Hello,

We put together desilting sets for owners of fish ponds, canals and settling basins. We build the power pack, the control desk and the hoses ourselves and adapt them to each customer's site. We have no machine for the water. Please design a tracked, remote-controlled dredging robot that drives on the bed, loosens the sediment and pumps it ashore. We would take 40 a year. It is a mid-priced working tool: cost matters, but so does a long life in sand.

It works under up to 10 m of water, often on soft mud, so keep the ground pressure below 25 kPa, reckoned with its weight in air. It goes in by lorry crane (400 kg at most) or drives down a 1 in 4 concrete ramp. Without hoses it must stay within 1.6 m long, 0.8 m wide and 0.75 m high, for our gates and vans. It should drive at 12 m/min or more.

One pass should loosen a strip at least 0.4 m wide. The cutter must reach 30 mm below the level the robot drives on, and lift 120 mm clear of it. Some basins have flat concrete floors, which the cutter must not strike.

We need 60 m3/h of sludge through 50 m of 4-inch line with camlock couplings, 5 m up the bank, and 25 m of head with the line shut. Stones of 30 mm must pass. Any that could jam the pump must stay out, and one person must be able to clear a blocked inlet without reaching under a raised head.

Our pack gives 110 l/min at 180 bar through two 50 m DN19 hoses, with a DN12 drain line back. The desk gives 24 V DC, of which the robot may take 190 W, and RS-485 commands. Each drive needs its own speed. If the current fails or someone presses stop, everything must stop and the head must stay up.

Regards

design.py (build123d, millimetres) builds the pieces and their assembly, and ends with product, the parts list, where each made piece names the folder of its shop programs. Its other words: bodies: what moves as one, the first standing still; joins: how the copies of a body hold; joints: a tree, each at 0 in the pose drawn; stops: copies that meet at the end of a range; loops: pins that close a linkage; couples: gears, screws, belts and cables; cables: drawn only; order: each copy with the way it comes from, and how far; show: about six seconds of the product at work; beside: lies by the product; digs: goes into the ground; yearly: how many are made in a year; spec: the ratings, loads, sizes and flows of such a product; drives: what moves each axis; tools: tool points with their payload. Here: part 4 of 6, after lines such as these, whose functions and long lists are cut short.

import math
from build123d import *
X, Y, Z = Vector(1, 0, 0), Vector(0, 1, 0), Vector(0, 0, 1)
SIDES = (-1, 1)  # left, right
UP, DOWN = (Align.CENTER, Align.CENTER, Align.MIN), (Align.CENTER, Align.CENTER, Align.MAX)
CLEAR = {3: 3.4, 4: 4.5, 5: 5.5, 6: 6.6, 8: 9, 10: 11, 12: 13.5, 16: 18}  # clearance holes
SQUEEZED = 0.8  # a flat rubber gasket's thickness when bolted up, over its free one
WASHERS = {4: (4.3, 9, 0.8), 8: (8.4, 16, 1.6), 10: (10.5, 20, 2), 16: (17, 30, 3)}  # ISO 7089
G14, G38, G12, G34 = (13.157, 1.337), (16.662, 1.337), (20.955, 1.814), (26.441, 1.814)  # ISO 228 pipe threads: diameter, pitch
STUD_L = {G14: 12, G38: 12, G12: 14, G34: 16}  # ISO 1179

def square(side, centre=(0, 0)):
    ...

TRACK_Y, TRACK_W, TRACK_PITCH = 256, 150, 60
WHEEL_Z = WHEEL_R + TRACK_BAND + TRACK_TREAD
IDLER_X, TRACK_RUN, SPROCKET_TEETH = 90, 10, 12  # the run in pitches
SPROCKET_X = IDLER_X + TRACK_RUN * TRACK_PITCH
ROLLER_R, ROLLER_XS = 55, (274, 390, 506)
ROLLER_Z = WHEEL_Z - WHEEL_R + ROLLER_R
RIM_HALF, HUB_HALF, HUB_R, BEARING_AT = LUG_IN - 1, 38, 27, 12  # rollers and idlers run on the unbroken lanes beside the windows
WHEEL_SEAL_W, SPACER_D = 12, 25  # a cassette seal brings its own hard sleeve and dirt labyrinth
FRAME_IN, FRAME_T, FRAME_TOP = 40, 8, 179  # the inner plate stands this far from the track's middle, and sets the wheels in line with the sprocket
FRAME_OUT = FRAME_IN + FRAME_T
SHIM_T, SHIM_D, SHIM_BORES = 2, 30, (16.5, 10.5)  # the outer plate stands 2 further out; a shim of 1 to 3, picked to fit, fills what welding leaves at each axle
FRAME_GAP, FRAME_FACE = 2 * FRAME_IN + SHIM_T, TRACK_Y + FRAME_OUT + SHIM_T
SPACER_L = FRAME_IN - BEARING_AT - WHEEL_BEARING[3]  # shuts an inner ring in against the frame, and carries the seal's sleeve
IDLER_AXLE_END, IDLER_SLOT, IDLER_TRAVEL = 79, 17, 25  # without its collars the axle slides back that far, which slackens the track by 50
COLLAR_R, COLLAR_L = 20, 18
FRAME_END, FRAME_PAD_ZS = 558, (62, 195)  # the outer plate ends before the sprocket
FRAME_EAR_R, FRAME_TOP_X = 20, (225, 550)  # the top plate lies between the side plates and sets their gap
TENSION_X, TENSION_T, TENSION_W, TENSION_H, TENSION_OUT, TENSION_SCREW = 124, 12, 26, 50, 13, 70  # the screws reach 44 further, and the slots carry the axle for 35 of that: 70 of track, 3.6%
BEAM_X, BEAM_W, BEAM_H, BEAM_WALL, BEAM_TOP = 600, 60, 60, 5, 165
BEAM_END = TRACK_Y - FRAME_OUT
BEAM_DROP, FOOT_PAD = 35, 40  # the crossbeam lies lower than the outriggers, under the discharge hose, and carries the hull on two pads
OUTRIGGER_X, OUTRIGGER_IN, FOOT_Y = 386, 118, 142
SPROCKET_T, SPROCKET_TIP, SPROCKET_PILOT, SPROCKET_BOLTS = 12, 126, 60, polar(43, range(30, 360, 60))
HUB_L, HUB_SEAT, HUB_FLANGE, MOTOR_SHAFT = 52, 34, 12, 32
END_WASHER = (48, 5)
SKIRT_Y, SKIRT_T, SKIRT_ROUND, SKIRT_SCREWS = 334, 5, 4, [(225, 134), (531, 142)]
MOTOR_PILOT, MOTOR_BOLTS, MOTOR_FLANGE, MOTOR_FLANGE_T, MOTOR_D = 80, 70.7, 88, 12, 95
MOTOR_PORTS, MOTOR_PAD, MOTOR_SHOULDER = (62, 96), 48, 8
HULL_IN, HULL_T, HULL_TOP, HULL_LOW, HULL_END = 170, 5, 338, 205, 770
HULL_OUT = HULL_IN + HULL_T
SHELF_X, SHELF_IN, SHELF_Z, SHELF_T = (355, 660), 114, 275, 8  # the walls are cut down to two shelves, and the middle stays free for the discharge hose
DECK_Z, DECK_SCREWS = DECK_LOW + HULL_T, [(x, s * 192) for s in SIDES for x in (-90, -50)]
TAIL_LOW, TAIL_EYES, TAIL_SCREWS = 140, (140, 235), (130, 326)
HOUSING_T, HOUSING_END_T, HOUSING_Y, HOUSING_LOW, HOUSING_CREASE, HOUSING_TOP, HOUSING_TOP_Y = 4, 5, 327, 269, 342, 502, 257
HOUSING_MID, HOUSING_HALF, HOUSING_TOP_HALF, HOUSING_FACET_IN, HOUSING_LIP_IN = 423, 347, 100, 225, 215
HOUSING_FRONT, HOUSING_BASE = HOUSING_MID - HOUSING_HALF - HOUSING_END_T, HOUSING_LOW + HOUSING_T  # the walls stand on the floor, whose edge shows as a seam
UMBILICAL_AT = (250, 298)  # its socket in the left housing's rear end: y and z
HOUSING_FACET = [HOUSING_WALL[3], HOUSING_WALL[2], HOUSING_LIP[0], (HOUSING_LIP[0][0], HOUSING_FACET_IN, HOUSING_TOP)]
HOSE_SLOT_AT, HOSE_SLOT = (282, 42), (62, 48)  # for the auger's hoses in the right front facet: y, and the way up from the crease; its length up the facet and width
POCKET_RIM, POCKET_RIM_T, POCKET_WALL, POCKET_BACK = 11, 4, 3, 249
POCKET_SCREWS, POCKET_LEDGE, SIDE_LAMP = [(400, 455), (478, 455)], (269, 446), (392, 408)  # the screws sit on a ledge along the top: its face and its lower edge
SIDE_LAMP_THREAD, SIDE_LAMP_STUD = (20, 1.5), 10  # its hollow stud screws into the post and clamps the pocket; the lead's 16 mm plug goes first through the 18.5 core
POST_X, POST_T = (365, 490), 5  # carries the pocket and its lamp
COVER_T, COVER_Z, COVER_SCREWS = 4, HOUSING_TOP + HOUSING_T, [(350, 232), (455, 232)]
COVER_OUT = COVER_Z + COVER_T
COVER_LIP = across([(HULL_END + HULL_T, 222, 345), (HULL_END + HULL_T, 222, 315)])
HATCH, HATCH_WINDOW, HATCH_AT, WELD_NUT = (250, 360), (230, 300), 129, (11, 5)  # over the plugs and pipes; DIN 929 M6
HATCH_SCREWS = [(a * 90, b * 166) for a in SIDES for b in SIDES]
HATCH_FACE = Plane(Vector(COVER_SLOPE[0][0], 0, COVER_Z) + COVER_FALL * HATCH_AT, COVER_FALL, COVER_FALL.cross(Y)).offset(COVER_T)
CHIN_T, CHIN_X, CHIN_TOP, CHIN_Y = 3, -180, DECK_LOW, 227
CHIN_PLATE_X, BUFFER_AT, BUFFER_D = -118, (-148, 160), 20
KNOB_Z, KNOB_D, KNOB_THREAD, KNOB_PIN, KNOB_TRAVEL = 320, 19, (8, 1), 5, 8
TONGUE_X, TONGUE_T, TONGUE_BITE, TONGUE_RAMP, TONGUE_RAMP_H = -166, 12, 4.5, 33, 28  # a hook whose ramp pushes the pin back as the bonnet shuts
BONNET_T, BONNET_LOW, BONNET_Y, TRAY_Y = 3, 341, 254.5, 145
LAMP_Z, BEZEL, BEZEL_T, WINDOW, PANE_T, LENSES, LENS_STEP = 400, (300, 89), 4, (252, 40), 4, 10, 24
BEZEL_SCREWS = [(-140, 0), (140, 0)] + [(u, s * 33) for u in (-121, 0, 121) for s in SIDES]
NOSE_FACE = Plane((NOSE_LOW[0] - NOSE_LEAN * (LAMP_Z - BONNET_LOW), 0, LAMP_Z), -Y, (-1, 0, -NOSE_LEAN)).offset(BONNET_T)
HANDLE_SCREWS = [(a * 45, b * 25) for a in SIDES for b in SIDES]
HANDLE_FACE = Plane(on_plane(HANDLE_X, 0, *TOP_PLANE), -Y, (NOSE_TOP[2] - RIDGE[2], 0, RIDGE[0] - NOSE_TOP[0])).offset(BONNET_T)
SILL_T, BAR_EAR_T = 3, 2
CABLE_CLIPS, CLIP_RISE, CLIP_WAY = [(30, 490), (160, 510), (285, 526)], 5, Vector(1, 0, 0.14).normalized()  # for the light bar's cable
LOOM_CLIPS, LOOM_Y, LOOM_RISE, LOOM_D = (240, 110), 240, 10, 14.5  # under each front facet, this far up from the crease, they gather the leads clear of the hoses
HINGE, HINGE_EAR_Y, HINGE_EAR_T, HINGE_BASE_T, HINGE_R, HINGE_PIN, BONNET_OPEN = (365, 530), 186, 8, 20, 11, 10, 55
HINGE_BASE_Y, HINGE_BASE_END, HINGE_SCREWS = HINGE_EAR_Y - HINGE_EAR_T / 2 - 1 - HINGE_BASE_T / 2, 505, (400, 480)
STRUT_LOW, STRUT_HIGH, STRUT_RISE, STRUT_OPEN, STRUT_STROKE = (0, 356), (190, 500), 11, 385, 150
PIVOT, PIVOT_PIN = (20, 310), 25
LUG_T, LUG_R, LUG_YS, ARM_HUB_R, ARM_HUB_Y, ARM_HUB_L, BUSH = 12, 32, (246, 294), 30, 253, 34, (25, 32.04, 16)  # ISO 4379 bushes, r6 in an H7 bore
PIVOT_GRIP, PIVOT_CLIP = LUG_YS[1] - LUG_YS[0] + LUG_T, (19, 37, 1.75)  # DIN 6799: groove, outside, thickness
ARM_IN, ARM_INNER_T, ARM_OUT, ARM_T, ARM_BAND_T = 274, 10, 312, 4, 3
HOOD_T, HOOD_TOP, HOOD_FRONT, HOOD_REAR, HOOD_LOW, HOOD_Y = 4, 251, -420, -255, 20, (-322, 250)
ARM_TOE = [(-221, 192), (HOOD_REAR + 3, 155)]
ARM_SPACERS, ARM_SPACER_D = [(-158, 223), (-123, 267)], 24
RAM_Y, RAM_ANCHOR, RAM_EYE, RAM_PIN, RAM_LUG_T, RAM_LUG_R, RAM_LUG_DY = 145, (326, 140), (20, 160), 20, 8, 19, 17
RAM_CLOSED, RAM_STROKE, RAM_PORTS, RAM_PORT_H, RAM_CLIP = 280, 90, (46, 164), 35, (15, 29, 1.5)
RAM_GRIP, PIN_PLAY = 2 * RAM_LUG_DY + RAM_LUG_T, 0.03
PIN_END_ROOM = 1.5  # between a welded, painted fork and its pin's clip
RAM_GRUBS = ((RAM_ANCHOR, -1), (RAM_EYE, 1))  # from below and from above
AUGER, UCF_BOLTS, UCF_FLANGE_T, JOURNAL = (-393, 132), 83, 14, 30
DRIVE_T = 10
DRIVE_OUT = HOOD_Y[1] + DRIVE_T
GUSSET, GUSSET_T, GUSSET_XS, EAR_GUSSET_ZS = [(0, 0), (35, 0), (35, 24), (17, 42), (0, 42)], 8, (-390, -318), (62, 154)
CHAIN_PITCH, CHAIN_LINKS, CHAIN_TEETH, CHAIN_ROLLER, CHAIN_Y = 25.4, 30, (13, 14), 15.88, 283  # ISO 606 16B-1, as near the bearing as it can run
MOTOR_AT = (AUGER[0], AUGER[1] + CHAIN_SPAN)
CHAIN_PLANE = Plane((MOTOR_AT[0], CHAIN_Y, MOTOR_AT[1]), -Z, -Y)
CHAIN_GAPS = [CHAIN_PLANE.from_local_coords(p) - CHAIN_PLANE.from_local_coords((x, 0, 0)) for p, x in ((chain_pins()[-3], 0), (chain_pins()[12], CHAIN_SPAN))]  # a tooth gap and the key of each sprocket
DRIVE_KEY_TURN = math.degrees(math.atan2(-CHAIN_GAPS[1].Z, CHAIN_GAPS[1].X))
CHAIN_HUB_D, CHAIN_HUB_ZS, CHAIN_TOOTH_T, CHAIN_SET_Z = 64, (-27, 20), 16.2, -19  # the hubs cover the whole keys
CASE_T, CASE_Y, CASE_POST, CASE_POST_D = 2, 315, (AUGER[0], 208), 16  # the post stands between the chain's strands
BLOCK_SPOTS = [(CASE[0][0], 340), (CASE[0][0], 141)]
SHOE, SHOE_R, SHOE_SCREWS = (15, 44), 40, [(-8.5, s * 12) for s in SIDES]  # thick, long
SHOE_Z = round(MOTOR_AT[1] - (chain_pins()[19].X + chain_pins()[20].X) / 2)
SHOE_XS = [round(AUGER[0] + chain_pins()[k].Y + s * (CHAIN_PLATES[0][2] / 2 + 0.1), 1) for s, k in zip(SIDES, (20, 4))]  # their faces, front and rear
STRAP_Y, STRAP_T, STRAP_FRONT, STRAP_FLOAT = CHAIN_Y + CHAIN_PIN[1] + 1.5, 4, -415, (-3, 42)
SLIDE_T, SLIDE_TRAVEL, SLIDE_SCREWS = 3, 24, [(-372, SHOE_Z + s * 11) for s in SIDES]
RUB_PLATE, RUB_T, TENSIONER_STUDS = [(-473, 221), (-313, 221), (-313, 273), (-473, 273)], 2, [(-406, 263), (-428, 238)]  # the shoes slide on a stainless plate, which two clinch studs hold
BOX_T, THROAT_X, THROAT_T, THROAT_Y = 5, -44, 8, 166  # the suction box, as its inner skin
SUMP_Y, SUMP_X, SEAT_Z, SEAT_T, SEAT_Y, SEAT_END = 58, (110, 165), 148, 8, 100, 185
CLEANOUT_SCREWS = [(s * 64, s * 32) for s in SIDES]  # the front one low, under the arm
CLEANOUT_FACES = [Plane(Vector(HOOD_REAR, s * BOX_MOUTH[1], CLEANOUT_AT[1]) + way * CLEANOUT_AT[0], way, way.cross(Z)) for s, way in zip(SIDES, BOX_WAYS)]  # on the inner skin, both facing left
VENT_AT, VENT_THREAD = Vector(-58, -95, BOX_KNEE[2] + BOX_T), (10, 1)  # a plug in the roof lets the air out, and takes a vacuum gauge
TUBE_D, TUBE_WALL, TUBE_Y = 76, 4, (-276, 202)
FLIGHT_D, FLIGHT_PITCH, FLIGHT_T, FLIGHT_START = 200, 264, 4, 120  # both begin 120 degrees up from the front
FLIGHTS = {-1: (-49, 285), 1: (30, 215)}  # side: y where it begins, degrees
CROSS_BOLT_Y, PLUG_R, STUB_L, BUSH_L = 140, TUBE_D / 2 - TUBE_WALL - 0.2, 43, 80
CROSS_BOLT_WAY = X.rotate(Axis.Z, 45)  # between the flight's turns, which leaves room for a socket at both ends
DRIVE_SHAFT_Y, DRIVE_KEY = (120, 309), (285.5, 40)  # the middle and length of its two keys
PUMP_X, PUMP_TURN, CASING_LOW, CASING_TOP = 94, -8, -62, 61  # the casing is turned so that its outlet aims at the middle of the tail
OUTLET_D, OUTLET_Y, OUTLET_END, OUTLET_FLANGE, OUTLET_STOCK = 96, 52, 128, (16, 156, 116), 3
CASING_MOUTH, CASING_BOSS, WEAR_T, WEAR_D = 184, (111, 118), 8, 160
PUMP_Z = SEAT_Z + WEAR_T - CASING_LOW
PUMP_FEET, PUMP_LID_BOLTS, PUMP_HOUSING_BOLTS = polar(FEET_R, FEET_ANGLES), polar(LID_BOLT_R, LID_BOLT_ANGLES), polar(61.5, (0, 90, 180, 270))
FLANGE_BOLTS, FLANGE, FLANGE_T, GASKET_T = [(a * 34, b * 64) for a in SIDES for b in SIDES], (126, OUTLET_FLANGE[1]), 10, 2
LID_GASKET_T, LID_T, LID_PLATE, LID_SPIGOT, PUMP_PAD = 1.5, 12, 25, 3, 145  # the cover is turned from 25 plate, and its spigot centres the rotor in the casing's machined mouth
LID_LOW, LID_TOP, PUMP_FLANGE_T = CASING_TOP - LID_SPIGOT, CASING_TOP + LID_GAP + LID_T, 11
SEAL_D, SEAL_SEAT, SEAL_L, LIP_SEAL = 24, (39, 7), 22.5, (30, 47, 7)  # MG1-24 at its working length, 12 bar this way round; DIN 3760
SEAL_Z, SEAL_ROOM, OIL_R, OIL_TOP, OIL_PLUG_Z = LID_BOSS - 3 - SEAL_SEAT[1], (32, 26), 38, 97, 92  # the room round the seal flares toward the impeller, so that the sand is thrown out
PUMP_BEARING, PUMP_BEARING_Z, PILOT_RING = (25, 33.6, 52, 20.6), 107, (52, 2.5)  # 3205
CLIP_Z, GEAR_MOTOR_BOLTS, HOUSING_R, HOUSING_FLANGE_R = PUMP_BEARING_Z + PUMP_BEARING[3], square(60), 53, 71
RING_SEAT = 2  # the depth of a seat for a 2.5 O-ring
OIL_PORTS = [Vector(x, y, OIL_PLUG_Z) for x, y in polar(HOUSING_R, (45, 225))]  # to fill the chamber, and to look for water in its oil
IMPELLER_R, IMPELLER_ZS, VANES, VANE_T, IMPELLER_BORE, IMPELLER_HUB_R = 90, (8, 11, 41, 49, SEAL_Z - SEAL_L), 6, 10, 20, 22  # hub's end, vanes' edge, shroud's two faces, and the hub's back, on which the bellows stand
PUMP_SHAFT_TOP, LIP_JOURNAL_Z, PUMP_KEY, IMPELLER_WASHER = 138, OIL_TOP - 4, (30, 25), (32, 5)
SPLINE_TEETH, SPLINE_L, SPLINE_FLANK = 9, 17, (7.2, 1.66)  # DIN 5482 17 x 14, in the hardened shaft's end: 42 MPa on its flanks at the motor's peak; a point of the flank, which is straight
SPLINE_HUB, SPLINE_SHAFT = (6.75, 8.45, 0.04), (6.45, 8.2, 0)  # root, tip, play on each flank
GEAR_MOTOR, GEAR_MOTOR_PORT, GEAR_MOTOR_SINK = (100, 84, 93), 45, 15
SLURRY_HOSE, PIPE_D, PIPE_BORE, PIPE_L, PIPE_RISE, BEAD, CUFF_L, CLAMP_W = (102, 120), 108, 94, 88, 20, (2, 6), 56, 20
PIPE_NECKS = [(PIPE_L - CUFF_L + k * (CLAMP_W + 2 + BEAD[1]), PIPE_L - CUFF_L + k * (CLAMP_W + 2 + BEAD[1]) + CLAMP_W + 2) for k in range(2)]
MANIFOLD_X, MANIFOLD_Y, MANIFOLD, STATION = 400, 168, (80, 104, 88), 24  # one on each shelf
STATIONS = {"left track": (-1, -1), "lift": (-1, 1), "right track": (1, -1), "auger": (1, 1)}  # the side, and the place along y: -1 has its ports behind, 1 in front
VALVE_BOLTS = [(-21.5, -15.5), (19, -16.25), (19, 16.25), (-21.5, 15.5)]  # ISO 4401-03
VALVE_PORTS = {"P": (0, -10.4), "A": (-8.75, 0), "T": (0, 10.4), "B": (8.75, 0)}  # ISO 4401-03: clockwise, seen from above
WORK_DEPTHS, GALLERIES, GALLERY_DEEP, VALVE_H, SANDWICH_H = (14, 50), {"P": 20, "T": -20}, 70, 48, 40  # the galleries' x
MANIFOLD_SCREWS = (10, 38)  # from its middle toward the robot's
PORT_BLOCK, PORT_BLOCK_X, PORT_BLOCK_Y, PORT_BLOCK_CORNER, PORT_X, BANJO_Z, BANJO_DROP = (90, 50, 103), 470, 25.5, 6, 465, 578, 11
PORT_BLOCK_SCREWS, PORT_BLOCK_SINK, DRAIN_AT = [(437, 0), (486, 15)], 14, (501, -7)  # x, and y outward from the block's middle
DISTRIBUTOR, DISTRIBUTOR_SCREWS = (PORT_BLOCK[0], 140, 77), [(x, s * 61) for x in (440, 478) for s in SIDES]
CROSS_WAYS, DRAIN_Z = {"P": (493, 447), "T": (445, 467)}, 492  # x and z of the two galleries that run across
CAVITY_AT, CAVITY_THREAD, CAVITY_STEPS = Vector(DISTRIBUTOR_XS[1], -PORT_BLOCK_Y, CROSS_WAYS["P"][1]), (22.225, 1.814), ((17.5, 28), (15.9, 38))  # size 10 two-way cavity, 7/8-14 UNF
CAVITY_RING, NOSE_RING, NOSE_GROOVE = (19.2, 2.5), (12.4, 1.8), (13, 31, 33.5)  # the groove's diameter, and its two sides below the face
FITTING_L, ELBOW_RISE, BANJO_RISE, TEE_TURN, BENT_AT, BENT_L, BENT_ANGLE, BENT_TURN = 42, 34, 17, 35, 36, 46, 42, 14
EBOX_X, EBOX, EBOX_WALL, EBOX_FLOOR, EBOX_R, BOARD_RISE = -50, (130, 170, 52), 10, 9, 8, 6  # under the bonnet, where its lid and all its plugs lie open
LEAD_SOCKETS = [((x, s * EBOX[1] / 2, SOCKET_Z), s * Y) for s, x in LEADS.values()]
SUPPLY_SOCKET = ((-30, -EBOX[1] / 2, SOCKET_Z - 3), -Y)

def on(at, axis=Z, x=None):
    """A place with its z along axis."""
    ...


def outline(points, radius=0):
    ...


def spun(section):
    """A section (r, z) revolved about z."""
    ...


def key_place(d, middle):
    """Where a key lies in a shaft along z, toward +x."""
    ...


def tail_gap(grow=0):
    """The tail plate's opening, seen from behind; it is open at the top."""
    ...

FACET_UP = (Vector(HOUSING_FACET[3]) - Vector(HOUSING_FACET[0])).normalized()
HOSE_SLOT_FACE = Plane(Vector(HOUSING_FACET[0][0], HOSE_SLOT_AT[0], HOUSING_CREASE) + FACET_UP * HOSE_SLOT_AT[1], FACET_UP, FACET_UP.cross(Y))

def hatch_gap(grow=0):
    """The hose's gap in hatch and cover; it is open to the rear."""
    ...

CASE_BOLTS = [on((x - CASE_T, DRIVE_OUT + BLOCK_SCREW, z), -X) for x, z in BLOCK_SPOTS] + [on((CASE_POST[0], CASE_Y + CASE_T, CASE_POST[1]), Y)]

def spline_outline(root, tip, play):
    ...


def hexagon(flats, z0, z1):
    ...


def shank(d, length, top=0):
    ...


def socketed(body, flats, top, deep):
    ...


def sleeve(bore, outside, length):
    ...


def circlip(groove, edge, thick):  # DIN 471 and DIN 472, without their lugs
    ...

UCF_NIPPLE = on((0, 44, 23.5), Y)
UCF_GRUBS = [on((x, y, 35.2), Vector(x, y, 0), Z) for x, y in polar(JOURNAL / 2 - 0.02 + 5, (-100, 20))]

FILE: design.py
def make_gear_motor_shaft():
    with BuildPart() as shaft:
        add(spun([(0, 29.9), (13, 29.9), (13, 20.1), (10, 20.1), (10, -4.5), (0, -4.5)]))
        with BuildSketch():
            add(outline(spline_outline(*SPLINE_SHAFT)))
        extrude(amount=PUMP_SHAFT_TOP - SPLINE_L - PUMP_PAD)
    return shaft.part


def make_seal_bellows():  # the turning half of the mechanical seal, its face at z = 0
    grip = 0.945 * SEAL_D / 2  # the rubber is stretched onto the shaft
    return spun([(SEAL_D / 2 + 1, 0), (16.5, 0), (16.5, 3), (20, 3), (20, 9), (16, 11), (16, SEAL_L), (grip, SEAL_L), (grip, SEAL_L - 8), (SEAL_D / 2 + 1, SEAL_L - 8)])


def make_solenoid_valve():  # ISO 4401-03
    with BuildPart() as valve:
        Box(68, 46, VALVE_H, align=UP)
        for s in SIDES:
            with Locations(on((s * 34, 0, VALVE_H / 2 + 1), s * X)):
                Cylinder(21, 56, align=UP)
                Cylinder(13, 68, align=UP)
        with Locations((0, 0, VALVE_H)):
            Box(28, 20, 12, align=UP)  # its sealed terminal box
        with Locations(VALVE_BOLTS):
            Cylinder(2.7, VALVE_H, align=UP, mode=Mode.SUBTRACT)
        with Locations([(x, y, VALVE_H) for x, y in VALVE_BOLTS]):
            Cylinder(4.6, 6, align=DOWN, mode=Mode.SUBTRACT)
        with Locations(list(VALVE_PORTS.values())):
            Cylinder(3.5, 14, align=UP, mode=Mode.SUBTRACT)
    return valve.part


def sandwich_valve(long, cap):  # ISO 4401-03, with a cartridge at each end
    with BuildPart() as valve:
        Box(long, 46, SANDWICH_H, align=UP)
        with Locations([on((s * long / 2, 0, SANDWICH_H / 2), s * X, Y) for s in SIDES]):
            add(hexagon(22, 0, 8))
            Cylinder(7, cap, align=UP)
        for spots, r in ((VALVE_BOLTS, 2.7), (list(VALVE_PORTS.values()), 3.5)):
            with Locations(spots):
                Cylinder(r, SANDWICH_H, align=UP, mode=Mode.SUBTRACT)
    return valve.part


def make_pump_valve():  # a screw-in cartridge under its coil
    neck, nose, thread_r, undercut = CAVITY_STEPS[0][0] / 2, CAVITY_STEPS[1][0] / 2 - 0.05, CAVITY_THREAD[0] / 2, CAVITY_RING[0] / 2
    groove, near, far = NOSE_GROOVE
    with BuildPart() as valve:
        add(spun([(0, -far - 2), (nose - 0.5, -far - 2), (nose, -far - 1.5), (nose, -far), (groove / 2, -far), (groove / 2, -near), (nose, -near), (nose, -15), (neck, -13), (thread_r, -12), (thread_r, -4), (undercut, -3), (undercut, 0),
                  (8, 0), (8, 10), (17, 10), (18, 11), (18, 55), (17, 56), (9, 56), (9, 62), (0, 62)]))
        add(hexagon(27, 0, 8))
    return valve.part


def hose_end(flats, hose, z0, z1):
    """A swivel nut and the ferrule that is crimped on the hose, along z."""
    with BuildPart() as end:
        add(hexagon(flats, z0, z0 + 0.4 * (z1 - z0)))
        add(spun([(0, z0), (hose / 2, z0), (hose / 2, z0 + 0.45 * (z1 - z0)), (hose / 2 + 2, z0 + 0.5 * (z1 - z0)), (hose / 2 + 2, z1), (0, z1)]))
    return end.part


def fitting(thread, flats, hose, rise=0, outlets=(Z,), reach=FITTING_L):
    """A stud adaptor that screws down -z, with a hose end on each outlet; an elbow or tee follows it on a swivel nut, and is aimed without being turned in."""
    bore, stud_length = 0.27 * thread[0], STUD_L[thread]
    with BuildPart() as body:
        add(spun(shank(thread[0], stud_length) + [(0, 0)]))
        add(hexagon(flats, 0, 8))
        if rise:
            Cylinder(0.4 * flats, rise, align=UP)
            add(hexagon(flats - 1, 10, rise - 0.47 * flats))
            with Locations((0, 0, rise)):
                Sphere(0.45 * flats)
        for way in outlets:
            with Locations(on((0, 0, rise), way, Y if rise else X)):
                Cylinder(0.38 * flats, reach / 2, align=UP)
                add(hose_end(flats - 1, hose, 12 if rise else 10, reach))
        with Locations((0, 0, -stud_length)):
            Cylinder(bore, stud_length + rise + bore * bool(rise), align=UP, mode=Mode.SUBTRACT)
        for way in outlets:
            with Locations(on((0, 0, rise), way, Y if rise else X)):
                Cylinder(bore - 0.2 * bool(rise), reach, align=UP, mode=Mode.SUBTRACT)
    return body.part


def banjo_fitting(thread, flats, hose):
    """Only its hollow bolt turns, so it goes in close beside another; the line leaves along +x."""
    bore, stud_length, top = 0.27 * thread[0], STUD_L[thread], BANJO_RISE + flats / 2
    with BuildPart() as body:
        add(spun(shank(thread[0], stud_length) + [(flats / 2, 0), (flats / 2, top), (0, top)]))
        add(hexagon(flats - 3, top, top + 7))
        with Locations(on((0, 0, BANJO_RISE), X, Y)):
            Cylinder(0.38 * flats, FITTING_L / 2, align=UP)
            add(hose_end(flats - 1, hose, flats / 2 + 2, FITTING_L))
            Cylinder(bore - 0.2, FITTING_L, align=UP, mode=Mode.SUBTRACT)
        with Locations((0, 0, -stud_length)):
            Cylinder(bore, stud_length + BANJO_RISE + bore, align=UP, mode=Mode.SUBTRACT)
    return body.part


BENT_WAY = Vector(math.sin(math.radians(BENT_ANGLE)), 0, math.cos(math.radians(BENT_ANGLE)))


def bent_fitting(hose):
    with BuildPart() as body:
        add(fitting(G12, 22, hose, BENT_AT, (BENT_WAY,), BENT_L))
        add(hexagon(27, 0, 8))
        Cylinder(0.27 * G12[0], 10, align=UP, mode=Mode.SUBTRACT)
    return body.part


BANJO_MID, BANJO_BLOCK, BANJO_REACH = 68, 44, 118


def make_banjo_body():  # its eye lies along z, its hose end points along +x
    with BuildPart() as banjo:
        with Locations((0, 0, BANJO_MID)):
            Box(BANJO_BLOCK, BANJO_BLOCK - 2, BANJO_BLOCK)
        chamfer(banjo.edges(), 1.5)
        with Locations(on((0, 0, BANJO_MID), Vector(1, 0, 0), Y)):
            Cylinder(11, 70, align=UP)
            add(spun([(0, 62), (15, 62), (17, 65), (17, BANJO_REACH), (0, BANJO_REACH)]))
            Cylinder(8, BANJO_REACH, align=UP, mode=Mode.SUBTRACT)
        Cylinder(13.3, 200, mode=Mode.SUBTRACT)
    return banjo.part


def make_banjo_bolt():  # G 3/4, with its adaptor, sealing rings and circlip
    low, high = BANJO_MID - BANJO_BLOCK / 2, BANJO_MID + BANJO_BLOCK / 2
    with BuildPart() as bolt:
        add(spun(shank(G34[0], STUD_L[G34]) + [(16, 0), (16, low - 3), (19, low - 3), (19, low), (13.2, low), (13.2, high), (20, high), (20, high + 3), (14, high + 3), (14, high + 8), (13, high + 9), (0, high + 9)]))
        with Locations((0, 0, high + 3)):
            add(circlip(27, 35, 1.5))
        add(hexagon(36, 22, 40))
        add(hexagon(32, 0, 10))
        with Locations((0, 0, -STUD_L[G34])):
            Cylinder(8, STUD_L[G34] + BANJO_MID + 10, align=UP, mode=Mode.SUBTRACT)
        with Locations(on((0, 0, BANJO_MID), X)):
            Cylinder(7, 14, align=UP, mode=Mode.SUBTRACT)
    return bolt.part


def make_test_point():  # closes a port block's through bore
    with BuildPart() as point:
        add(spun(shank(22, 11) + [(13.5, 0), (13.5, 3), (0, 3)]))
        add(hexagon(27, 3, 19))
    return point.part


def make_vent_plug():  # DIN 910 M10 x 1
    with BuildPart() as plug:
        add(spun(shank(VENT_THREAD[0], 8) + [(7, 0), (7, 3), (0, 3)]))
        add(hexagon(10, 3, 9))
    return plug.part


def make_gallery_plug():  # DIN 908 G 1/2
    return socketed(spun(shank(G12[0], STUD_L[G12]) + [(13, 0), (13, 4), (0, 4)]), 10, 4, 7.5)


def make_hose_cuff():  # the end of the discharge hose
    return sleeve(0.98 * SLURRY_HOSE[0], SLURRY_HOSE[1], CUFF_L)


def make_hose_clamp():
    r = SLURRY_HOSE[1] / 2
    with BuildPart() as clamp:
        add(sleeve(2 * r, 2 * r + 2, CLAMP_W))
        with Locations(on((0, r + 5, CLAMP_W / 2), X)):
            Cylinder(4.5, 44)
    return clamp.part


COUPLING_AT, COUPLING_R = (1480, 0), 64  # it lies on the floor at the hose's end


def make_hose_coupling():  # a 4 inch camlock adaptor, A-A-59326 type E, with its crimped ferrule
    with BuildPart() as coupling:
        with BuildSketch(Plane.XZ):
            add(outline([(45, 0), (COUPLING_R, 0), (COUPLING_R, 90), (57, 92), (57, 102), (60, 105), (60, 155), (56, 160), (45, 160)]))
            with Locations((65, 130)):
                Circle(10, mode=Mode.SUBTRACT)
        revolve(axis=Axis.Z)
    return coupling.part


LENS_SPOTS, BAR_DEEP = [((k - (LENSES - 1) / 2) * LENS_STEP, 0) for k in range(LENSES)], 50


def make_light_bar():  # it shines along +z
    with BuildPart() as bar:
        Box(WINDOW[0] + 12, WINDOW[1] + 6, BAR_DEEP - 14, align=DOWN)
        Box(BEZEL[0] - 2, 16, BAR_EAR_T, align=DOWN)
        with GridLocations(1, 8, 1, 5):
            Box(WINDOW[0], 3, BAR_DEEP, align=DOWN)  # fins
        Box(WINDOW[0], WINDOW[1] - 4, 14, align=DOWN, mode=Mode.SUBTRACT)
        with Locations(BEZEL_SCREWS[:2]):
            Cylinder(CLEAR[4] / 2, 10, mode=Mode.SUBTRACT)
    return bar.part


def lens(r, rise):
    with BuildPart() as body:
        with BuildSketch(Plane.XZ):
            with BuildLine():
                dome = RadiusArc((r, 3), (0, 3 + rise), -(r * r + rise * rise) / (2 * rise))
                Polyline(dome @ 1, (0, 0), (r, 0), dome @ 0)
            make_face()
        revolve(axis=Axis.Z)
    return body.part


def make_light_bar_lenses():
    with BuildPart() as lenses:
        with Locations([(x, y, -14) for x, y in LENS_SPOTS]):
            add(lens(LENS_STEP / 2 - 2, 8))
            add(sleeve(LENS_STEP - 5, LENS_STEP - 0.5, 6))  # each stands in its own collar
        with Locations((0, 0, -14)):
            Box(LENS_STEP * (LENSES - 1), 4, 1, align=UP)
    return lenses.part


def make_side_lamp():
    return spun(shank(SIDE_LAMP_THREAD[0], SIDE_LAMP_STUD) + [(18, 0), (19, 1), (19, 14), (16, 14), (16, 9), (0, 9)])


def make_knob_body():
    with BuildPart() as body:
        add(spun(shank(KNOB_THREAD[0], 10) + [(0, 0)]))
        add(hexagon(10, 0, 4))
        Cylinder(KNOB_PIN / 2 + 0.03, 30, mode=Mode.SUBTRACT)
    return body.part


def make_knob():
    r, reach = KNOB_PIN / 2, TONGUE_X + TONGUE_BITE - (CHIN_X - CHIN_T)
    with BuildPart() as knob:
        add(spun([(0, -reach), (r, -reach), (r, 4), (4, 4), (4, 8), (KNOB_D / 2 - 1, 8), (KNOB_D / 2, 9), (KNOB_D / 2, 13.5), (KNOB_D / 2 - 1.5, 15), (0, 15)]))
        fillet(knob.edges().group_by(Axis.Z)[0], r - 0.3)  # the round nose
    return knob.part


def make_weld_nut():  # DIN 929 M6
    with BuildPart() as body:
        add(hexagon(WELD_NUT[0], 0, WELD_NUT[1]))
        Cylinder(3, 20, mode=Mode.SUBTRACT)
    return body.part


def guard_section(thick):
    """A channel strip on a plate's edge, as three layers: where each begins, its height, and how far it reaches over the plate."""
    return (-2, thick + 4, 0), (-2, 2, 6), (thick, 2, 6)


def make_edge_guard():  # laid round the slot of the auger's hoses
    long, wide = HOSE_SLOT
    with BuildPart() as guard:
        for z, high, lip in guard_section(HOUSING_END_T):
            with BuildSketch(Plane.XY.offset(z)):
                RectangleRounded(long + 2 * lip, wide + 2 * lip, 12 + lip)
                RectangleRounded(long - 4, wide - 4, 10, mode=Mode.SUBTRACT)
            extrude(amount=high)
    return guard.part


def make_tail_guard():  # the discharge hose slides on it
    with BuildPart() as guard:
        for z, high, lip in guard_section(HULL_T):
            with BuildSketch(Plane.YZ.offset(HULL_END + z)):
                add(tail_gap(lip))
                add(tail_gap(-4), mode=Mode.SUBTRACT)
            extrude(amount=high)
        split(bisect_by=Plane.XY.offset(COVER_LIP[1][2] - 2), keep=Keep.BOTTOM)
    return guard.part


def make_hatch_guard():
    with BuildPart() as guard:
        for z, high, lip in guard_section(COVER_T):
            with BuildSketch(Plane.XY.offset(z)):
                add(hatch_gap(lip))
                add(hatch_gap(-2), mode=Mode.SUBTRACT)
            extrude(amount=high)
        split(bisect_by=Plane.YZ.offset(HATCH_WINDOW[0] / 2 - 2), keep=Keep.BOTTOM)
    return guard.part


def cable_clip(wide, rise, bore):
    with BuildPart() as clip:
        Box(16, wide, 2 * rise, align=UP)
        with Locations(on((0, 0, rise), X)):
            Cylinder(bore / 2, 16, mode=Mode.SUBTRACT)
    return clip.part


def make_bonnet_buffer():
    return spun(shank(6, 12) + [(BUFFER_D / 2, 0), (BUFFER_D / 2 - 1, BONNET_LOW - CHIN_TOP), (0, BONNET_LOW - CHIN_TOP)])


def make_strut_stud():
    with BuildPart() as stud:
        add(hexagon(8, 0, 3.8))
        Cylinder(2.7, STRUT_RISE, align=UP)
        Cylinder(3, 12.5, align=DOWN)
        with Locations((0, 0, STRUT_RISE)):
            Sphere(5)
    return stud.part


def strut_socket(x, way):
    with BuildPart() as socket:
        with Locations((x, 0, STRUT_RISE - 3)):
            Cylinder(8, 10, align=UP)
        with Locations(on((x + way * 6.4, 0, STRUT_RISE), way * X)):
            Cylinder(5, 13.6, align=UP)
        with Locations((x, 0, STRUT_RISE)):
            Sphere(5.1, mode=Mode.SUBTRACT)
    return socket.part


def make_strut_tube():
    with BuildPart() as tube:
        add(spun([(0, 20), (6, 20), (9, 23), (9, 210), (7, 212), (4.1, 212), (4.1, 26), (0, 26)]).moved(on((0, 0, STRUT_RISE), X)))
        add(strut_socket(0, 1))
    return tube.part


def make_strut_rod():
    with BuildPart() as rod:
        with Locations(on((STRUT_OPEN - 20, 0, STRUT_RISE), X)):
            Cylinder(4, STRUT_OPEN - 48 - STRUT_STROKE, align=DOWN)
        add(strut_socket(STRUT_OPEN, -1))
    return rod.part


# ======== Where the copies stand; lists run from left to right
def pair(y):
    return [Pos(0, s * y, 0) for s in SIDES]


def facing(spots, y):
    """Places on both sides that face outward from x and z of each spot."""
    return [on((x, s * y, z), s * Y) for s in SIDES for x, z in spots]


def lifted(places, z=0, spots=((0, 0),), over=False):
    """Places in the frame of other places, turned over if they face back."""
    return [at * Location((x, y, z), (180 * over, 0, 0)) for at in places for x, y in spots]


HERE = [Location()]
WHEELS = [on((x, s * TRACK_Y, z), Y) for x, z in [(IDLER_X, WHEEL_Z)] + [(x, ROLLER_Z) for x in ROLLER_XS] for s in SIDES]
WHEEL_ENDS = [at * Rot(turn, 0, 0) for at in WHEELS for turn in (180, 0)]
OUTER_ENDS = [at * Rot(180 * (at.position.Y < 0), 0, 0) for at in WHEELS]
AXLE_SEATS = [at * Pos(0, 0, FRAME_OUT + SHIM_T * (at.z_axis.direction.Y * at.position.Y > 0)) for at in WHEEL_ENDS]
TENSIONERS = [on((TENSION_X, s * TRACK_Y + d * (FRAME_OUT + SHIM_T * (d == s)), WHEEL_Z), X, -d * Z) for s in SIDES for d in SIDES]
TRAVEL_MOTORS = [on((SPROCKET_X, s * BEAM_END, WHEEL_Z), s * Y, Z) for s in SIDES]
HUBS = lifted(TRAVEL_MOTORS, MOTOR_SHOULDER)
AUGER_MOTOR = [on((MOTOR_AT[0], HOOD_Y[1], MOTOR_AT[1]), Y, X)]
FEET, PADS = [on((OUTRIGGER_X, s * FOOT_Y, BEAM_TOP - BEAM_H), -Z) for s in SIDES], [Pos(BEAM_X, s * FOOT_Y, BEAM_TOP) for s in SIDES]
TURNED_ROUND = Pos(2 * HOUSING_MID, 0, 0) * Rot(0, 0, 180)
SIDE_LAMPS = facing([SIDE_LAMP], POCKET_BACK + POCKET_WALL)
TOW_EYES = [on((HULL_END + HULL_T, s * TAIL_EYES[0], TAIL_EYES[1]), X) for s in SIDES]
KNOB = [on((CHIN_X - CHIN_T, 0, KNOB_Z), -X)]
BANJOS = [on((PORT_X, s * (PORT_BLOCK_Y + PORT_BLOCK[1] / 2), BANJO_Z), s * Y, X.rotate(Axis.Y, BANJO_DROP)) for s in SIDES]
DRAIN = Vector(DRAIN_AT[0], PORT_BLOCK_Y + DRAIN_AT[1], COVER_Z)
MANIFOLD_TOP = SHELF_Z + MANIFOLD[2]
VALVE_FACES = [Pos(MANIFOLD_X, side * MANIFOLD_Y + place * STATION, MANIFOLD_TOP) for side, place in STATIONS.values()]
VALVES = lifted(VALVE_FACES[:3], 2 * SANDWICH_H) + lifted(VALVE_FACES[3:], SANDWICH_H)  # tracks and lift stand on a relief and a holding valve, the auger on a relief valve
GALLERY_ENDS = [Vector(MANIFOLD_X + x, s * (MANIFOLD_Y - MANIFOLD[1] / 2), MANIFOLD_TOP - GALLERY_DEEP) for s in SIDES for x in GALLERIES.values()]
CROSS_WAY_ENDS = [Vector(x, s * DISTRIBUTOR[1] / 2, z) for s in SIDES for x, z in CROSS_WAYS.values()]
CONTROL_BOX, DECK_SEATS = [Pos(EBOX_X, 0, DECK_Z)], [Pos(x, y, DECK_Z) for x, y in DECK_SCREWS]
SMALL_SOCKETS, SUPPLY_PLUG = [CONTROL_BOX[0] * on(at, way) for at, way in LEAD_SOCKETS], [CONTROL_BOX[0] * on(*SUPPLY_SOCKET)]
TAIL_PLUG = [TURNED_ROUND * on((HOUSING_FRONT, *UMBILICAL_AT), -X)]
LOOMS = [on(Vector(HOUSING_FACET[0][0], s * LOOM_Y, HOUSING_CREASE) + FACET_UP * up, Y.cross(FACET_UP), -FACET_UP) for s in SIDES for up in LOOM_CLIPS]
NOSE_PLACE, HANDLE_PLACE, HATCH_PLACE = ([Location(face)] for face in (NOSE_FACE, HANDLE_FACE, HATCH_FACE))
CLEANOUTS = [Location(face.offset(z)) for face, z in zip(CLEANOUT_FACES, (BOX_T, -BOX_T - COVER_T))]
COVER_SEATS = [Pos(x, s * y, COVER_OUT) for s in SIDES for x, y in COVER_SCREWS] + [on((HULL_END + HULL_T + COVER_T, s * TAIL_SCREWS[0], TAIL_SCREWS[1]), X) for s in SIDES] + lifted(HATCH_PLACE, COVER_T, HATCH_SCREWS)
COVER_SEATS += lifted(CLEANOUTS[:1], COVER_T, CLEANOUT_SCREWS) + lifted(CLEANOUTS[1:], 0, CLEANOUT_SCREWS, True)
BUFFERS = [Pos(BUFFER_AT[0], s * BUFFER_AT[1], CHIN_TOP) for s in SIDES]
STRUT_WAY = Vector(STRUT_LOW[0] - STRUT_HIGH[0], 0, STRUT_LOW[1] - STRUT_HIGH[1])
STRUT = on((STRUT_HIGH[0], HULL_OUT, STRUT_HIGH[1]), Y, STRUT_WAY.normalized())
PIVOTS = facing([PIVOT], LUG_YS[1] + LUG_T / 2)
ARM_HUBS = [on((PIVOT[0], s * (ARM_HUB_Y + ARM_HUB_L / 2), PIVOT[1]), s * Y, -Z) for s in SIDES]
RAM_WAY = Vector(RAM_EYE[0] - RAM_ANCHOR[0], 0, RAM_EYE[1] - RAM_ANCHOR[1])
RAMS = [on((RAM_ANCHOR[0], s * RAM_Y, RAM_ANCHOR[1]), RAM_WAY.rotate(Axis.Y, 90), RAM_WAY.normalized()) for s in SIDES]
RAM_LUGS = [Pos(0, s * RAM_Y + d * RAM_LUG_DY, 0) for s in SIDES for d in SIDES]
RAM_PINS = lifted(facing([RAM_ANCHOR], RAM_Y - RAM_GRIP / 2), over=True) + facing([RAM_EYE], RAM_Y + RAM_GRIP / 2)
TOE_WAY = Vector(ARM_TOE[0][0] - ARM_TOE[1][0], 0, ARM_TOE[0][1] - ARM_TOE[1][1])
ARM_MID = (ARM_IN + ARM_OUT) / 2
AUGER_AXIS = on((AUGER[0], 0, AUGER[1]), Y, X)
BEARING_UNITS = [on((AUGER[0], y, AUGER[1]), -s * Y, s * X) for s, y in zip(SIDES, HOOD_Y)]
CHAIN_WHEELS = [on((x, CHAIN_Y, z), -Y, gap.normalized()) for (x, z), gap in zip((MOTOR_AT, AUGER), CHAIN_GAPS)]
AUGER_MOTOR_SHAFT = on((MOTOR_AT[0], HOOD_Y[1], MOTOR_AT[1]), Y, CHAIN_GAPS[0].normalized())
SHOES = [on((x, y, SHOE_Z), Y, -s * X) for s, x, y in zip(SIDES, SHOE_XS, (STRAP_Y + STRAP_T, STRAP_Y))]

PUMP = [Pos(PUMP_X, 0, PUMP_Z)]
PUMP_MOTOR = lifted(PUMP, PUMP_PAD)
CASING = PUMP[0] * Rot(0, 0, PUMP_TURN)
OUTLET = [CASING * on((OUTLET_END, OUTLET_Y, 0), X, Z)]
FLANGE_OUT = SQUEEZED * GASKET_T + FLANGE_T
HOSE_TAIL = [OUTLET[0] * Location((0, 0, FLANGE_OUT), (0, PIPE_RISE, 0))]


def work_ports(*axes):
    """The two ports of each of these axes in its manifold, the upper first; a tee's branch points inward and up."""
    return [on((MANIFOLD_X - place * MANIFOLD[0] / 2, side * MANIFOLD_Y + place * STATION, MANIFOLD_TOP - deep), -place * X, Y.rotate(Axis.X, TEE_TURN)) for side, place in map(STATIONS.get, axes) for deep in WORK_DEPTHS]


def aimed(ports, others, outward):
    """Banjo fittings in the side faces of a block, each aimed at the other end of its tube."""
    return [on(at, outward * math.copysign(1, at.Y) * Y, Vector(to.X - at.X, 0, to.Z - at.Z).normalized()) for at, to in zip(ports, others)]


PLACES = {
    # Undercarriage
    "Track outer plate": pair(FRAME_FACE - FRAME_T / 2),
    "Track inner plate": pair(TRACK_Y - FRAME_IN - FRAME_T / 2),
    "Track top plate": [Pos(FRAME_TOP_X[0], s * (TRACK_Y + SHIM_T / 2), FRAME_TOP) for s in SIDES],
    "Motor rib": [Location((0, s * BEAM_END, z), (180 * (s < 0), 0, 0)) for s in SIDES for z in (FRAME_PAD_ZS[0] + FRAME_T / 2, FRAME_PAD_ZS[1] - FRAME_T / 2)],
    "Tension bracket": TENSIONERS,
    "Crossbeam": [Pos(BEAM_X, 0, BEAM_TOP - BEAM_DROP - BEAM_H / 2)],
    "Foot pad": lifted(PADS, -BEAM_DROP),
    "Crush tube": lifted(FEET, BEAM_WALL - BEAM_H),
    "Outrigger": [Location((OUTRIGGER_X, 0, BEAM_TOP - BEAM_H / 2), (0, 0, turn)) for turn in (180, 0)],
    "Anchor lug": RAM_LUGS,
    "Idler": WHEELS[:2],
    "Idler axle": WHEELS[:2],
    "Roller": WHEELS[2:],
    "Roller axle": WHEELS[2:],
    "Wheel bearing inner ring": lifted(WHEEL_ENDS, BEARING_AT),
    "Wheel bearing outer ring": lifted(WHEEL_ENDS, BEARING_AT),
    "Wheel seal": lifted(WHEEL_ENDS, HUB_HALF - WHEEL_SEAL_W - 0.5),
    "Axle spacer": lifted(WHEEL_ENDS, FRAME_IN - SPACER_L),
    "Idler shim": lifted(OUTER_ENDS[:2], FRAME_IN),
    "Roller shim": lifted(OUTER_ENDS[2:], FRAME_IN),
    "Axle collar": AXLE_SEATS[:4],
    "Axle nut": lifted(AXLE_SEATS[:4], COLLAR_L),
    "Roller bolt": AXLE_SEATS[4:],
    "Tension screw": lifted(TENSIONERS, IDLER_X + COLLAR_R + TENSION_SCREW - TENSION_X, [(0, TENSION_OUT)]),
    "Tension nut": lifted(TENSIONERS, 0, [(0, TENSION_OUT)], True),
    "Travel motor": TRAVEL_MOTORS,
    "Travel motor shaft": TRAVEL_MOTORS,
    "Travel motor bolt": lifted(TRAVEL_MOTORS, FRAME_T, square(MOTOR_BOLTS)),
    "Sprocket hub": HUBS,
    "Track sprocket": lifted(HUBS, HUB_SEAT),
    "Sprocket bolt": lifted(HUBS, HUB_SEAT + SPROCKET_T, SPROCKET_BOLTS),
    "End washer": lifted(HUBS, HUB_L),
    "Hub screw": lifted(HUBS, HUB_L + END_WASHER[1]),
    "Rubber track": [Pos((IDLER_X + SPROCKET_X) / 2, s * TRACK_Y, WHEEL_Z) for s in SIDES],
    "Skirt standoff": facing(SKIRT_SCREWS, FRAME_FACE),
    **{name: [at] for name, at in zip(("Skirt left", "Skirt right"), pair(SKIRT_Y + SKIRT_T / 2))},
    "Skirt washer": facing(SKIRT_SCREWS, SKIRT_Y + SKIRT_T),
    "Skirt screw": facing(SKIRT_SCREWS, SKIRT_Y + SKIRT_T + WASHERS[8][2]),
    # Hull
    "Housing floor": [Pos(HOUSING_MID, s * (HOUSING_Y + HOUSING_T + HULL_OUT) / 2, HOUSING_LOW) for s in SIDES],
    "Housing end left": HERE + [TURNED_ROUND],
    "Housing rear end": [TURNED_ROUND],
    "Manifold shelf": [Location((0, 0, SHELF_Z - SHELF_T / 2), (180 * (s < 0), 0, 0)) for s in SIDES],
    "Pocket post": pair(POCKET_BACK - POST_T / 2),
    "Inner pivot lug": pair(LUG_YS[0]),
    "Outer pivot lug": pair(LUG_YS[1]),
    "Foot washer": FEET + lifted(PADS, HULL_T),
    "Foot bolt": lifted(FEET, WASHERS[16][2]),
    "Foot nut": lifted(FEET, -BEAM_H - HULL_T, over=True),
    "Pad bolt": lifted(PADS, HULL_T + WASHERS[16][2]),
    "Towing eye": TOW_EYES,
    "Towing eye nut": lifted(TOW_EYES, -HULL_T, over=True),
    "Pocket screw": facing(POCKET_SCREWS, POCKET_LEDGE[0]),
    "Side lamp": SIDE_LAMPS,
    "Side lamp lens": lifted(SIDE_LAMPS, 9),
    "Bonnet buffer": BUFFERS,
    "Buffer nut": lifted(BUFFERS, -CHIN_T, over=True),
    "Lock body": KNOB,
    "Lock knob": KNOB,
    "Lock nut": lifted(KNOB, -CHIN_T, over=True),
    "Hatch": HATCH_PLACE,
    "Hatch guard": HATCH_PLACE,
    "Cover screw": COVER_SEATS,
    "Weld nut": [at for seats, under in ((COVER_SEATS[:4], HOUSING_T), (COVER_SEATS[4:6], HULL_T), (COVER_SEATS[6:10], COVER_T), (COVER_SEATS[10:], BOX_T)) for at in lifted(seats, -COVER_T - under, over=True)]
    + lifted(DECK_SEATS, -HULL_T - CHIN_T, over=True),
    "Edge guard": [Location(HOSE_SLOT_FACE)],
    "Loom clip": LOOMS,
    "Hinge base": pair(HINGE_BASE_Y),
    "Hinge base screw": [on((x, s * HINGE_BASE_Y, COVER_Z), -Z) for s in SIDES for x in HINGE_SCREWS],
    # Bonnet
    "Hinge ear": pair(HINGE_EAR_Y),
    "Hinge pin": facing([HINGE], HINGE_BASE_Y + HINGE_BASE_T / 2 + HINGE_PIN),
    "Strut tab": [Pos(0, HULL_OUT - HULL_T / 2, 0)],
    "Strut tube stud": [STRUT],
    "Strut tube": [STRUT],
    "Strut rod": [STRUT * Pos(STRUT_WAY.length - STRUT_OPEN, 0, 0)],
    "Strut rod stud": [STRUT * Pos(STRUT_WAY.length, 0, 0)],
    "Strut nut": [on((x, HULL_IN, z), -Y) for x, z in (STRUT_LOW, STRUT_HIGH)],
    "Cable clip": [on((x, TRAY_Y + BONNET_T, z), Y, CLIP_WAY) for x, z in CABLE_CLIPS],
    "Lamp bezel": NOSE_PLACE,
    "Lamp pane": lifted(NOSE_PLACE, -BONNET_T - PANE_T),
    "Light bar": lifted(NOSE_PLACE, -BONNET_T - PANE_T),
    "Light bar lenses": lifted(NOSE_PLACE, -BONNET_T - PANE_T),
    "Bezel screw": lifted(NOSE_PLACE, BEZEL_T, BEZEL_SCREWS),
    "Bezel washer": lifted(NOSE_PLACE, -BONNET_T - PANE_T, BEZEL_SCREWS[2:], True),
    "Bezel nut": lifted(NOSE_PLACE, -BONNET_T - PANE_T - BAR_EAR_T, BEZEL_SCREWS[:2], True) + lifted(NOSE_PLACE, -BONNET_T - PANE_T - WASHERS[4][2], BEZEL_SCREWS[2:], True),
    "Handle plate": HANDLE_PLACE,
    "Handle screw": lifted(HANDLE_PLACE, BEZEL_T, HANDLE_SCREWS),
    "Handle nut": lifted(HANDLE_PLACE, -BONNET_T, HANDLE_SCREWS, True),
    # Arms and lift
    "Arm inner plate": pair(ARM_IN + ARM_INNER_T / 2),
    "Arm outer plate": pair(ARM_OUT - ARM_T / 2),
    "Arm face": pair(ARM_OUT + ARM_T / 2),
    "Arm band": pair(ARM_MID),
    "Arm toe": [on(Vector(ARM_TOE[1][0], s * ARM_MID, ARM_TOE[1][1]) + TOE_WAY / 2, TOE_WAY.cross(Y), TOE_WAY.normalized()) for s in SIDES],
    "Arm spacer": facing(ARM_SPACERS, ARM_IN),
    "Arm hub": ARM_HUBS,
    "Grease nipple": [at * on((ARM_HUB_R, 0, 0), X) for at in ARM_HUBS],
    "Pivot bush": [at for s in SIDES for at in (on((PIVOT[0], s * (ARM_HUB_Y + BUSH[2]), PIVOT[1]), -s * Y), on((PIVOT[0], s * (ARM_HUB_Y + ARM_HUB_L - BUSH[2]), PIVOT[1]), s * Y))],
    "Pivot pin": PIVOTS,
    "Pivot clip": [at * Location((0, 0, -PIVOT_GRIP - PIN_END_ROOM - 0.02 - PIVOT_CLIP[2]), (0, 0, -90 * s)) for s, at in zip(SIDES, PIVOTS)],
    "Pivot grub screw": [Pos(PIVOT[0], s * LUG_YS[0], PIVOT[1] + PIVOT_PIN / 2 - PIN_PLAY + 16) for s in SIDES],
    "Cylinder grub screw": [at * on((x, 0, z + up * (RAM_PIN / 2 - PIN_PLAY + 8)), up * Z) for (x, z), up in RAM_GRUBS for at in RAM_LUGS],
    "Cylinder barrel": RAMS,
    "Cylinder rod": [at * Pos(RAM_WAY.length - RAM_CLOSED, 0, 0) for at in RAMS],
    "Cylinder pin": RAM_PINS,
    "Cylinder clip": [on((at * Pos(0, 0, -RAM_GRIP - PIN_END_ROOM - 0.02 - RAM_CLIP[2])).position, at.z_axis.direction, -Z) for at in RAM_PINS],
    "Rod lug": RAM_LUGS,
    # Head and auger
    "End plate": [Pos(0, HOOD_Y[0], 0)],
    "Cleanout cover": CLEANOUTS,
    "Vent plug": [Pos(VENT_AT)],
    "Drive plate": [Pos(0, DRIVE_OUT, 0)],
    "Gusset": [on((x, HOOD_Y[1], HOOD_TOP), -X, -Y) for x in GUSSET_XS] + [on((HOOD_REAR - DRIVE_T, DRIVE_OUT, z), -Z, -X) for z in EAR_GUSSET_ZS],
    "Case block": [Pos(x, DRIVE_OUT, z) for x, z in BLOCK_SPOTS],
    "Case post": [on((CASE_POST[0], DRIVE_OUT, CASE_POST[1]), Y)],
    "Case bolt": CASE_BOLTS,
    "Auger tube": [AUGER_AXIS],
    **{name: [on((AUGER[0], FLIGHTS[s][0], AUGER[1]), s * Y, (-X).rotate(Axis.Y, FLIGHT_START))] for s, name in zip(SIDES, ("Flight left", "Flight right"))},
    "Cutting bar": [on((AUGER[0], (FLIGHTS[-1][0] + FLIGHTS[1][0]) / 2, AUGER[1]), (-X).rotate(Axis.Y, FLIGHT_START), Y)],
    "Tail stub": lifted([AUGER_AXIS], TUBE_Y[0], over=True),
    "Drive bush": lifted([AUGER_AXIS], TUBE_Y[1]),
    "Drive shaft": [AUGER_AXIS],
    "Drive key": [AUGER_AXIS * Rot(0, 0, DRIVE_KEY_TURN + turn) * key_place(JOURNAL, DRIVE_KEY[0]) for turn in (0, 180)],
    "Cross bolt": [AUGER_AXIS * on(Z * CROSS_BOLT_Y - CROSS_BOLT_WAY * TUBE_D / 2, -CROSS_BOLT_WAY, Z)],
    "Cross bolt nut": [AUGER_AXIS * on(Z * CROSS_BOLT_Y + CROSS_BOLT_WAY * TUBE_D / 2, CROSS_BOLT_WAY, Z)],
    "Bearing unit housing": BEARING_UNITS,
    "Bearing unit ring": BEARING_UNITS,
    "Grease cap": [at * UCF_NIPPLE for at in BEARING_UNITS],
    "Bearing grub screw": [at * grub for at in BEARING_UNITS for grub in UCF_GRUBS],
    "End bearing bolt": lifted(BEARING_UNITS[:1], UCF_FLANGE_T, square(UCF_BOLTS)),
    "End bearing washer": lifted(BEARING_UNITS[:1], -HOOD_T, square(UCF_BOLTS), True),
    "Dome nut": lifted(BEARING_UNITS[:1], -HOOD_T - WASHERS[10][2], square(UCF_BOLTS), True),
    "Drive bearing bolt": lifted(BEARING_UNITS[1:], UCF_FLANGE_T, square(UCF_BOLTS)),
    "Auger motor": AUGER_MOTOR,
    "Auger motor shaft": [AUGER_MOTOR_SHAFT],
    "Auger motor washer": lifted(AUGER_MOTOR, -MOTOR_FLANGE_T, square(MOTOR_BOLTS), True),
    "Auger motor bolt": lifted(AUGER_MOTOR, -MOTOR_FLANGE_T - WASHERS[10][2], square(MOTOR_BOLTS), True),
    "Motor sprocket": CHAIN_WHEELS[:1],
    "Auger sprocket": CHAIN_WHEELS[1:],
    "Sprocket set screw": [at * on((0, d / 2 + 12, CHAIN_SET_Z), Y) for at, d in zip(CHAIN_WHEELS, (MOTOR_SHAFT, JOURNAL))],
    "Roller chain": [Location(CHAIN_PLANE)],
    "Rubbing plate": [Pos(0, DRIVE_OUT, 0)],
    "Tensioner stud": [on((x, DRIVE_OUT + RUB_T, z), -Y) for x, z in TENSIONER_STUDS],
    "Tensioner nut": [on((x, HOOD_Y[1], z), -Y) for x, z in TENSIONER_STUDS],
    "Front shoe": SHOES[:1],
    "Rear shoe": SHOES[1:],
    "Tensioner strap": [Pos(0, STRAP_Y, 0)],
    "Tensioner slide": [Pos(0, STRAP_Y + STRAP_T, 0)],
    "Shoe screw": lifted(SHOES[:1], SLIDE_T, SHOE_SCREWS) + lifted(SHOES[1:], STRAP_T, SHOE_SCREWS),
    "Slide screw": [on((x, STRAP_Y + STRAP_T + SLIDE_T, z), Y) for x, z in SLIDE_SCREWS],
    # Pump
    "Wear plate": lifted(PUMP, CASING_LOW - WEAR_T),
    "Pump casing": [CASING],
    "Pump foot bolt": lifted(PUMP, CASING_LOW - WEAR_T - SEAT_T, PUMP_FEET, True),
    "Pump gasket": lifted(PUMP, CASING_TOP),
    "Pump cover": PUMP,
    "Pump cover bolt": lifted(PUMP, LID_TOP, PUMP_LID_BOLTS),
    "Housing gasket": lifted(PUMP, LID_TOP),
    "Bearing housing": PUMP,
    "Pilot ring": lifted(PUMP_MOTOR, -RING_SEAT / 2),
    "Bearing housing screw": lifted(PUMP, LID_TOP + PUMP_FLANGE_T, PUMP_HOUSING_BOLTS),
    "Oil plug": [PUMP[0] * on(at, (at.X, at.Y, 0), Z) for at in OIL_PORTS] + lifted(WHEELS[:2], IDLER_AXLE_END),
    "Pump bearing inner ring": lifted(PUMP, PUMP_BEARING_Z),
    "Pump bearing outer ring": lifted(PUMP, PUMP_BEARING_Z),
    "Shaft circlip": lifted(PUMP, CLIP_Z),
    "Bore circlip": lifted(PUMP, CLIP_Z),
    "Pump shaft": PUMP,
    "Lip seal": lifted(PUMP, OIL_TOP),
    "Seal seat": lifted(PUMP, SEAL_Z),
    "Seal bellows": lifted(PUMP, SEAL_Z, over=True),
    "Impeller key": [PUMP[0] * key_place(IMPELLER_BORE, PUMP_KEY[0])],
    "Impeller": PUMP,
    "Impeller washer": lifted(PUMP, IMPELLER_ZS[0], over=True),
    "Impeller bolt": lifted(PUMP, IMPELLER_ZS[0] - IMPELLER_WASHER[1], over=True),
    "Pump motor": PUMP_MOTOR,
    "Pump motor shaft": PUMP_MOTOR,
    "Pump motor screw": lifted(PUMP_MOTOR, GEAR_MOTOR[2] - GEAR_MOTOR_SINK, GEAR_MOTOR_BOLTS),
    "Flange gasket": OUTLET,
    "Discharge flange": lifted(OUTLET, SQUEEZED * GASKET_T),
    "Flange bolt": lifted(OUTLET, FLANGE_OUT, FLANGE_BOLTS),
    "Discharge pipe": HOSE_TAIL,
    "Hose cuff": lifted(HOSE_TAIL, PIPE_L - CUFF_L),
    "Hose clamp": [HOSE_TAIL[0] * Pos(0, 0, low + 1) for low, _ in PIPE_NECKS],
    "Hose coupling": [on((*COUPLING_AT, COUPLING_R), X)],
    # Hydraulics
    "Manifold": [Pos(MANIFOLD_X, s * MANIFOLD_Y, SHELF_Z) for s in SIDES],
    "Manifold washer": [on((MANIFOLD_X, s * (MANIFOLD_Y - y), SHELF_Z - SHELF_T), -Z) for s in SIDES for y in MANIFOLD_SCREWS],
    "Manifold bolt": [on((MANIFOLD_X, s * (MANIFOLD_Y - y), SHELF_Z - SHELF_T - WASHERS[8][2]), -Z) for s in SIDES for y in MANIFOLD_SCREWS],
    "Gallery plug": facing([(MANIFOLD_X + x, MANIFOLD_TOP - GALLERY_DEEP) for x in GALLERIES.values()], MANIFOLD_Y + MANIFOLD[1] / 2),
    "Relief valve": VALVE_FACES,
    "Holding valve": lifted(VALVE_FACES[:3], SANDWICH_H),
    "Solenoid valve": VALVES[:3],
    "Motor valve": VALVES[3:],
    "Valve screw": lifted(VALVES[:3], VALVE_H - 6, VALVE_BOLTS),
    "Motor valve screw": lifted(VALVES[3:], VALVE_H - 6, VALVE_BOLTS),
    "Distributor screw": [Pos(x, y, COVER_OUT) for x, y in DISTRIBUTOR_SCREWS],
    "Pump valve": [on(CAVITY_AT, X)],
    "Cavity ring": [on(CAVITY_AT - X * CAVITY_RING[1] / 2, X)],
    "Nose ring": [on(CAVITY_AT - X * sum(NOSE_GROOVE[1:]) / 2, X)],
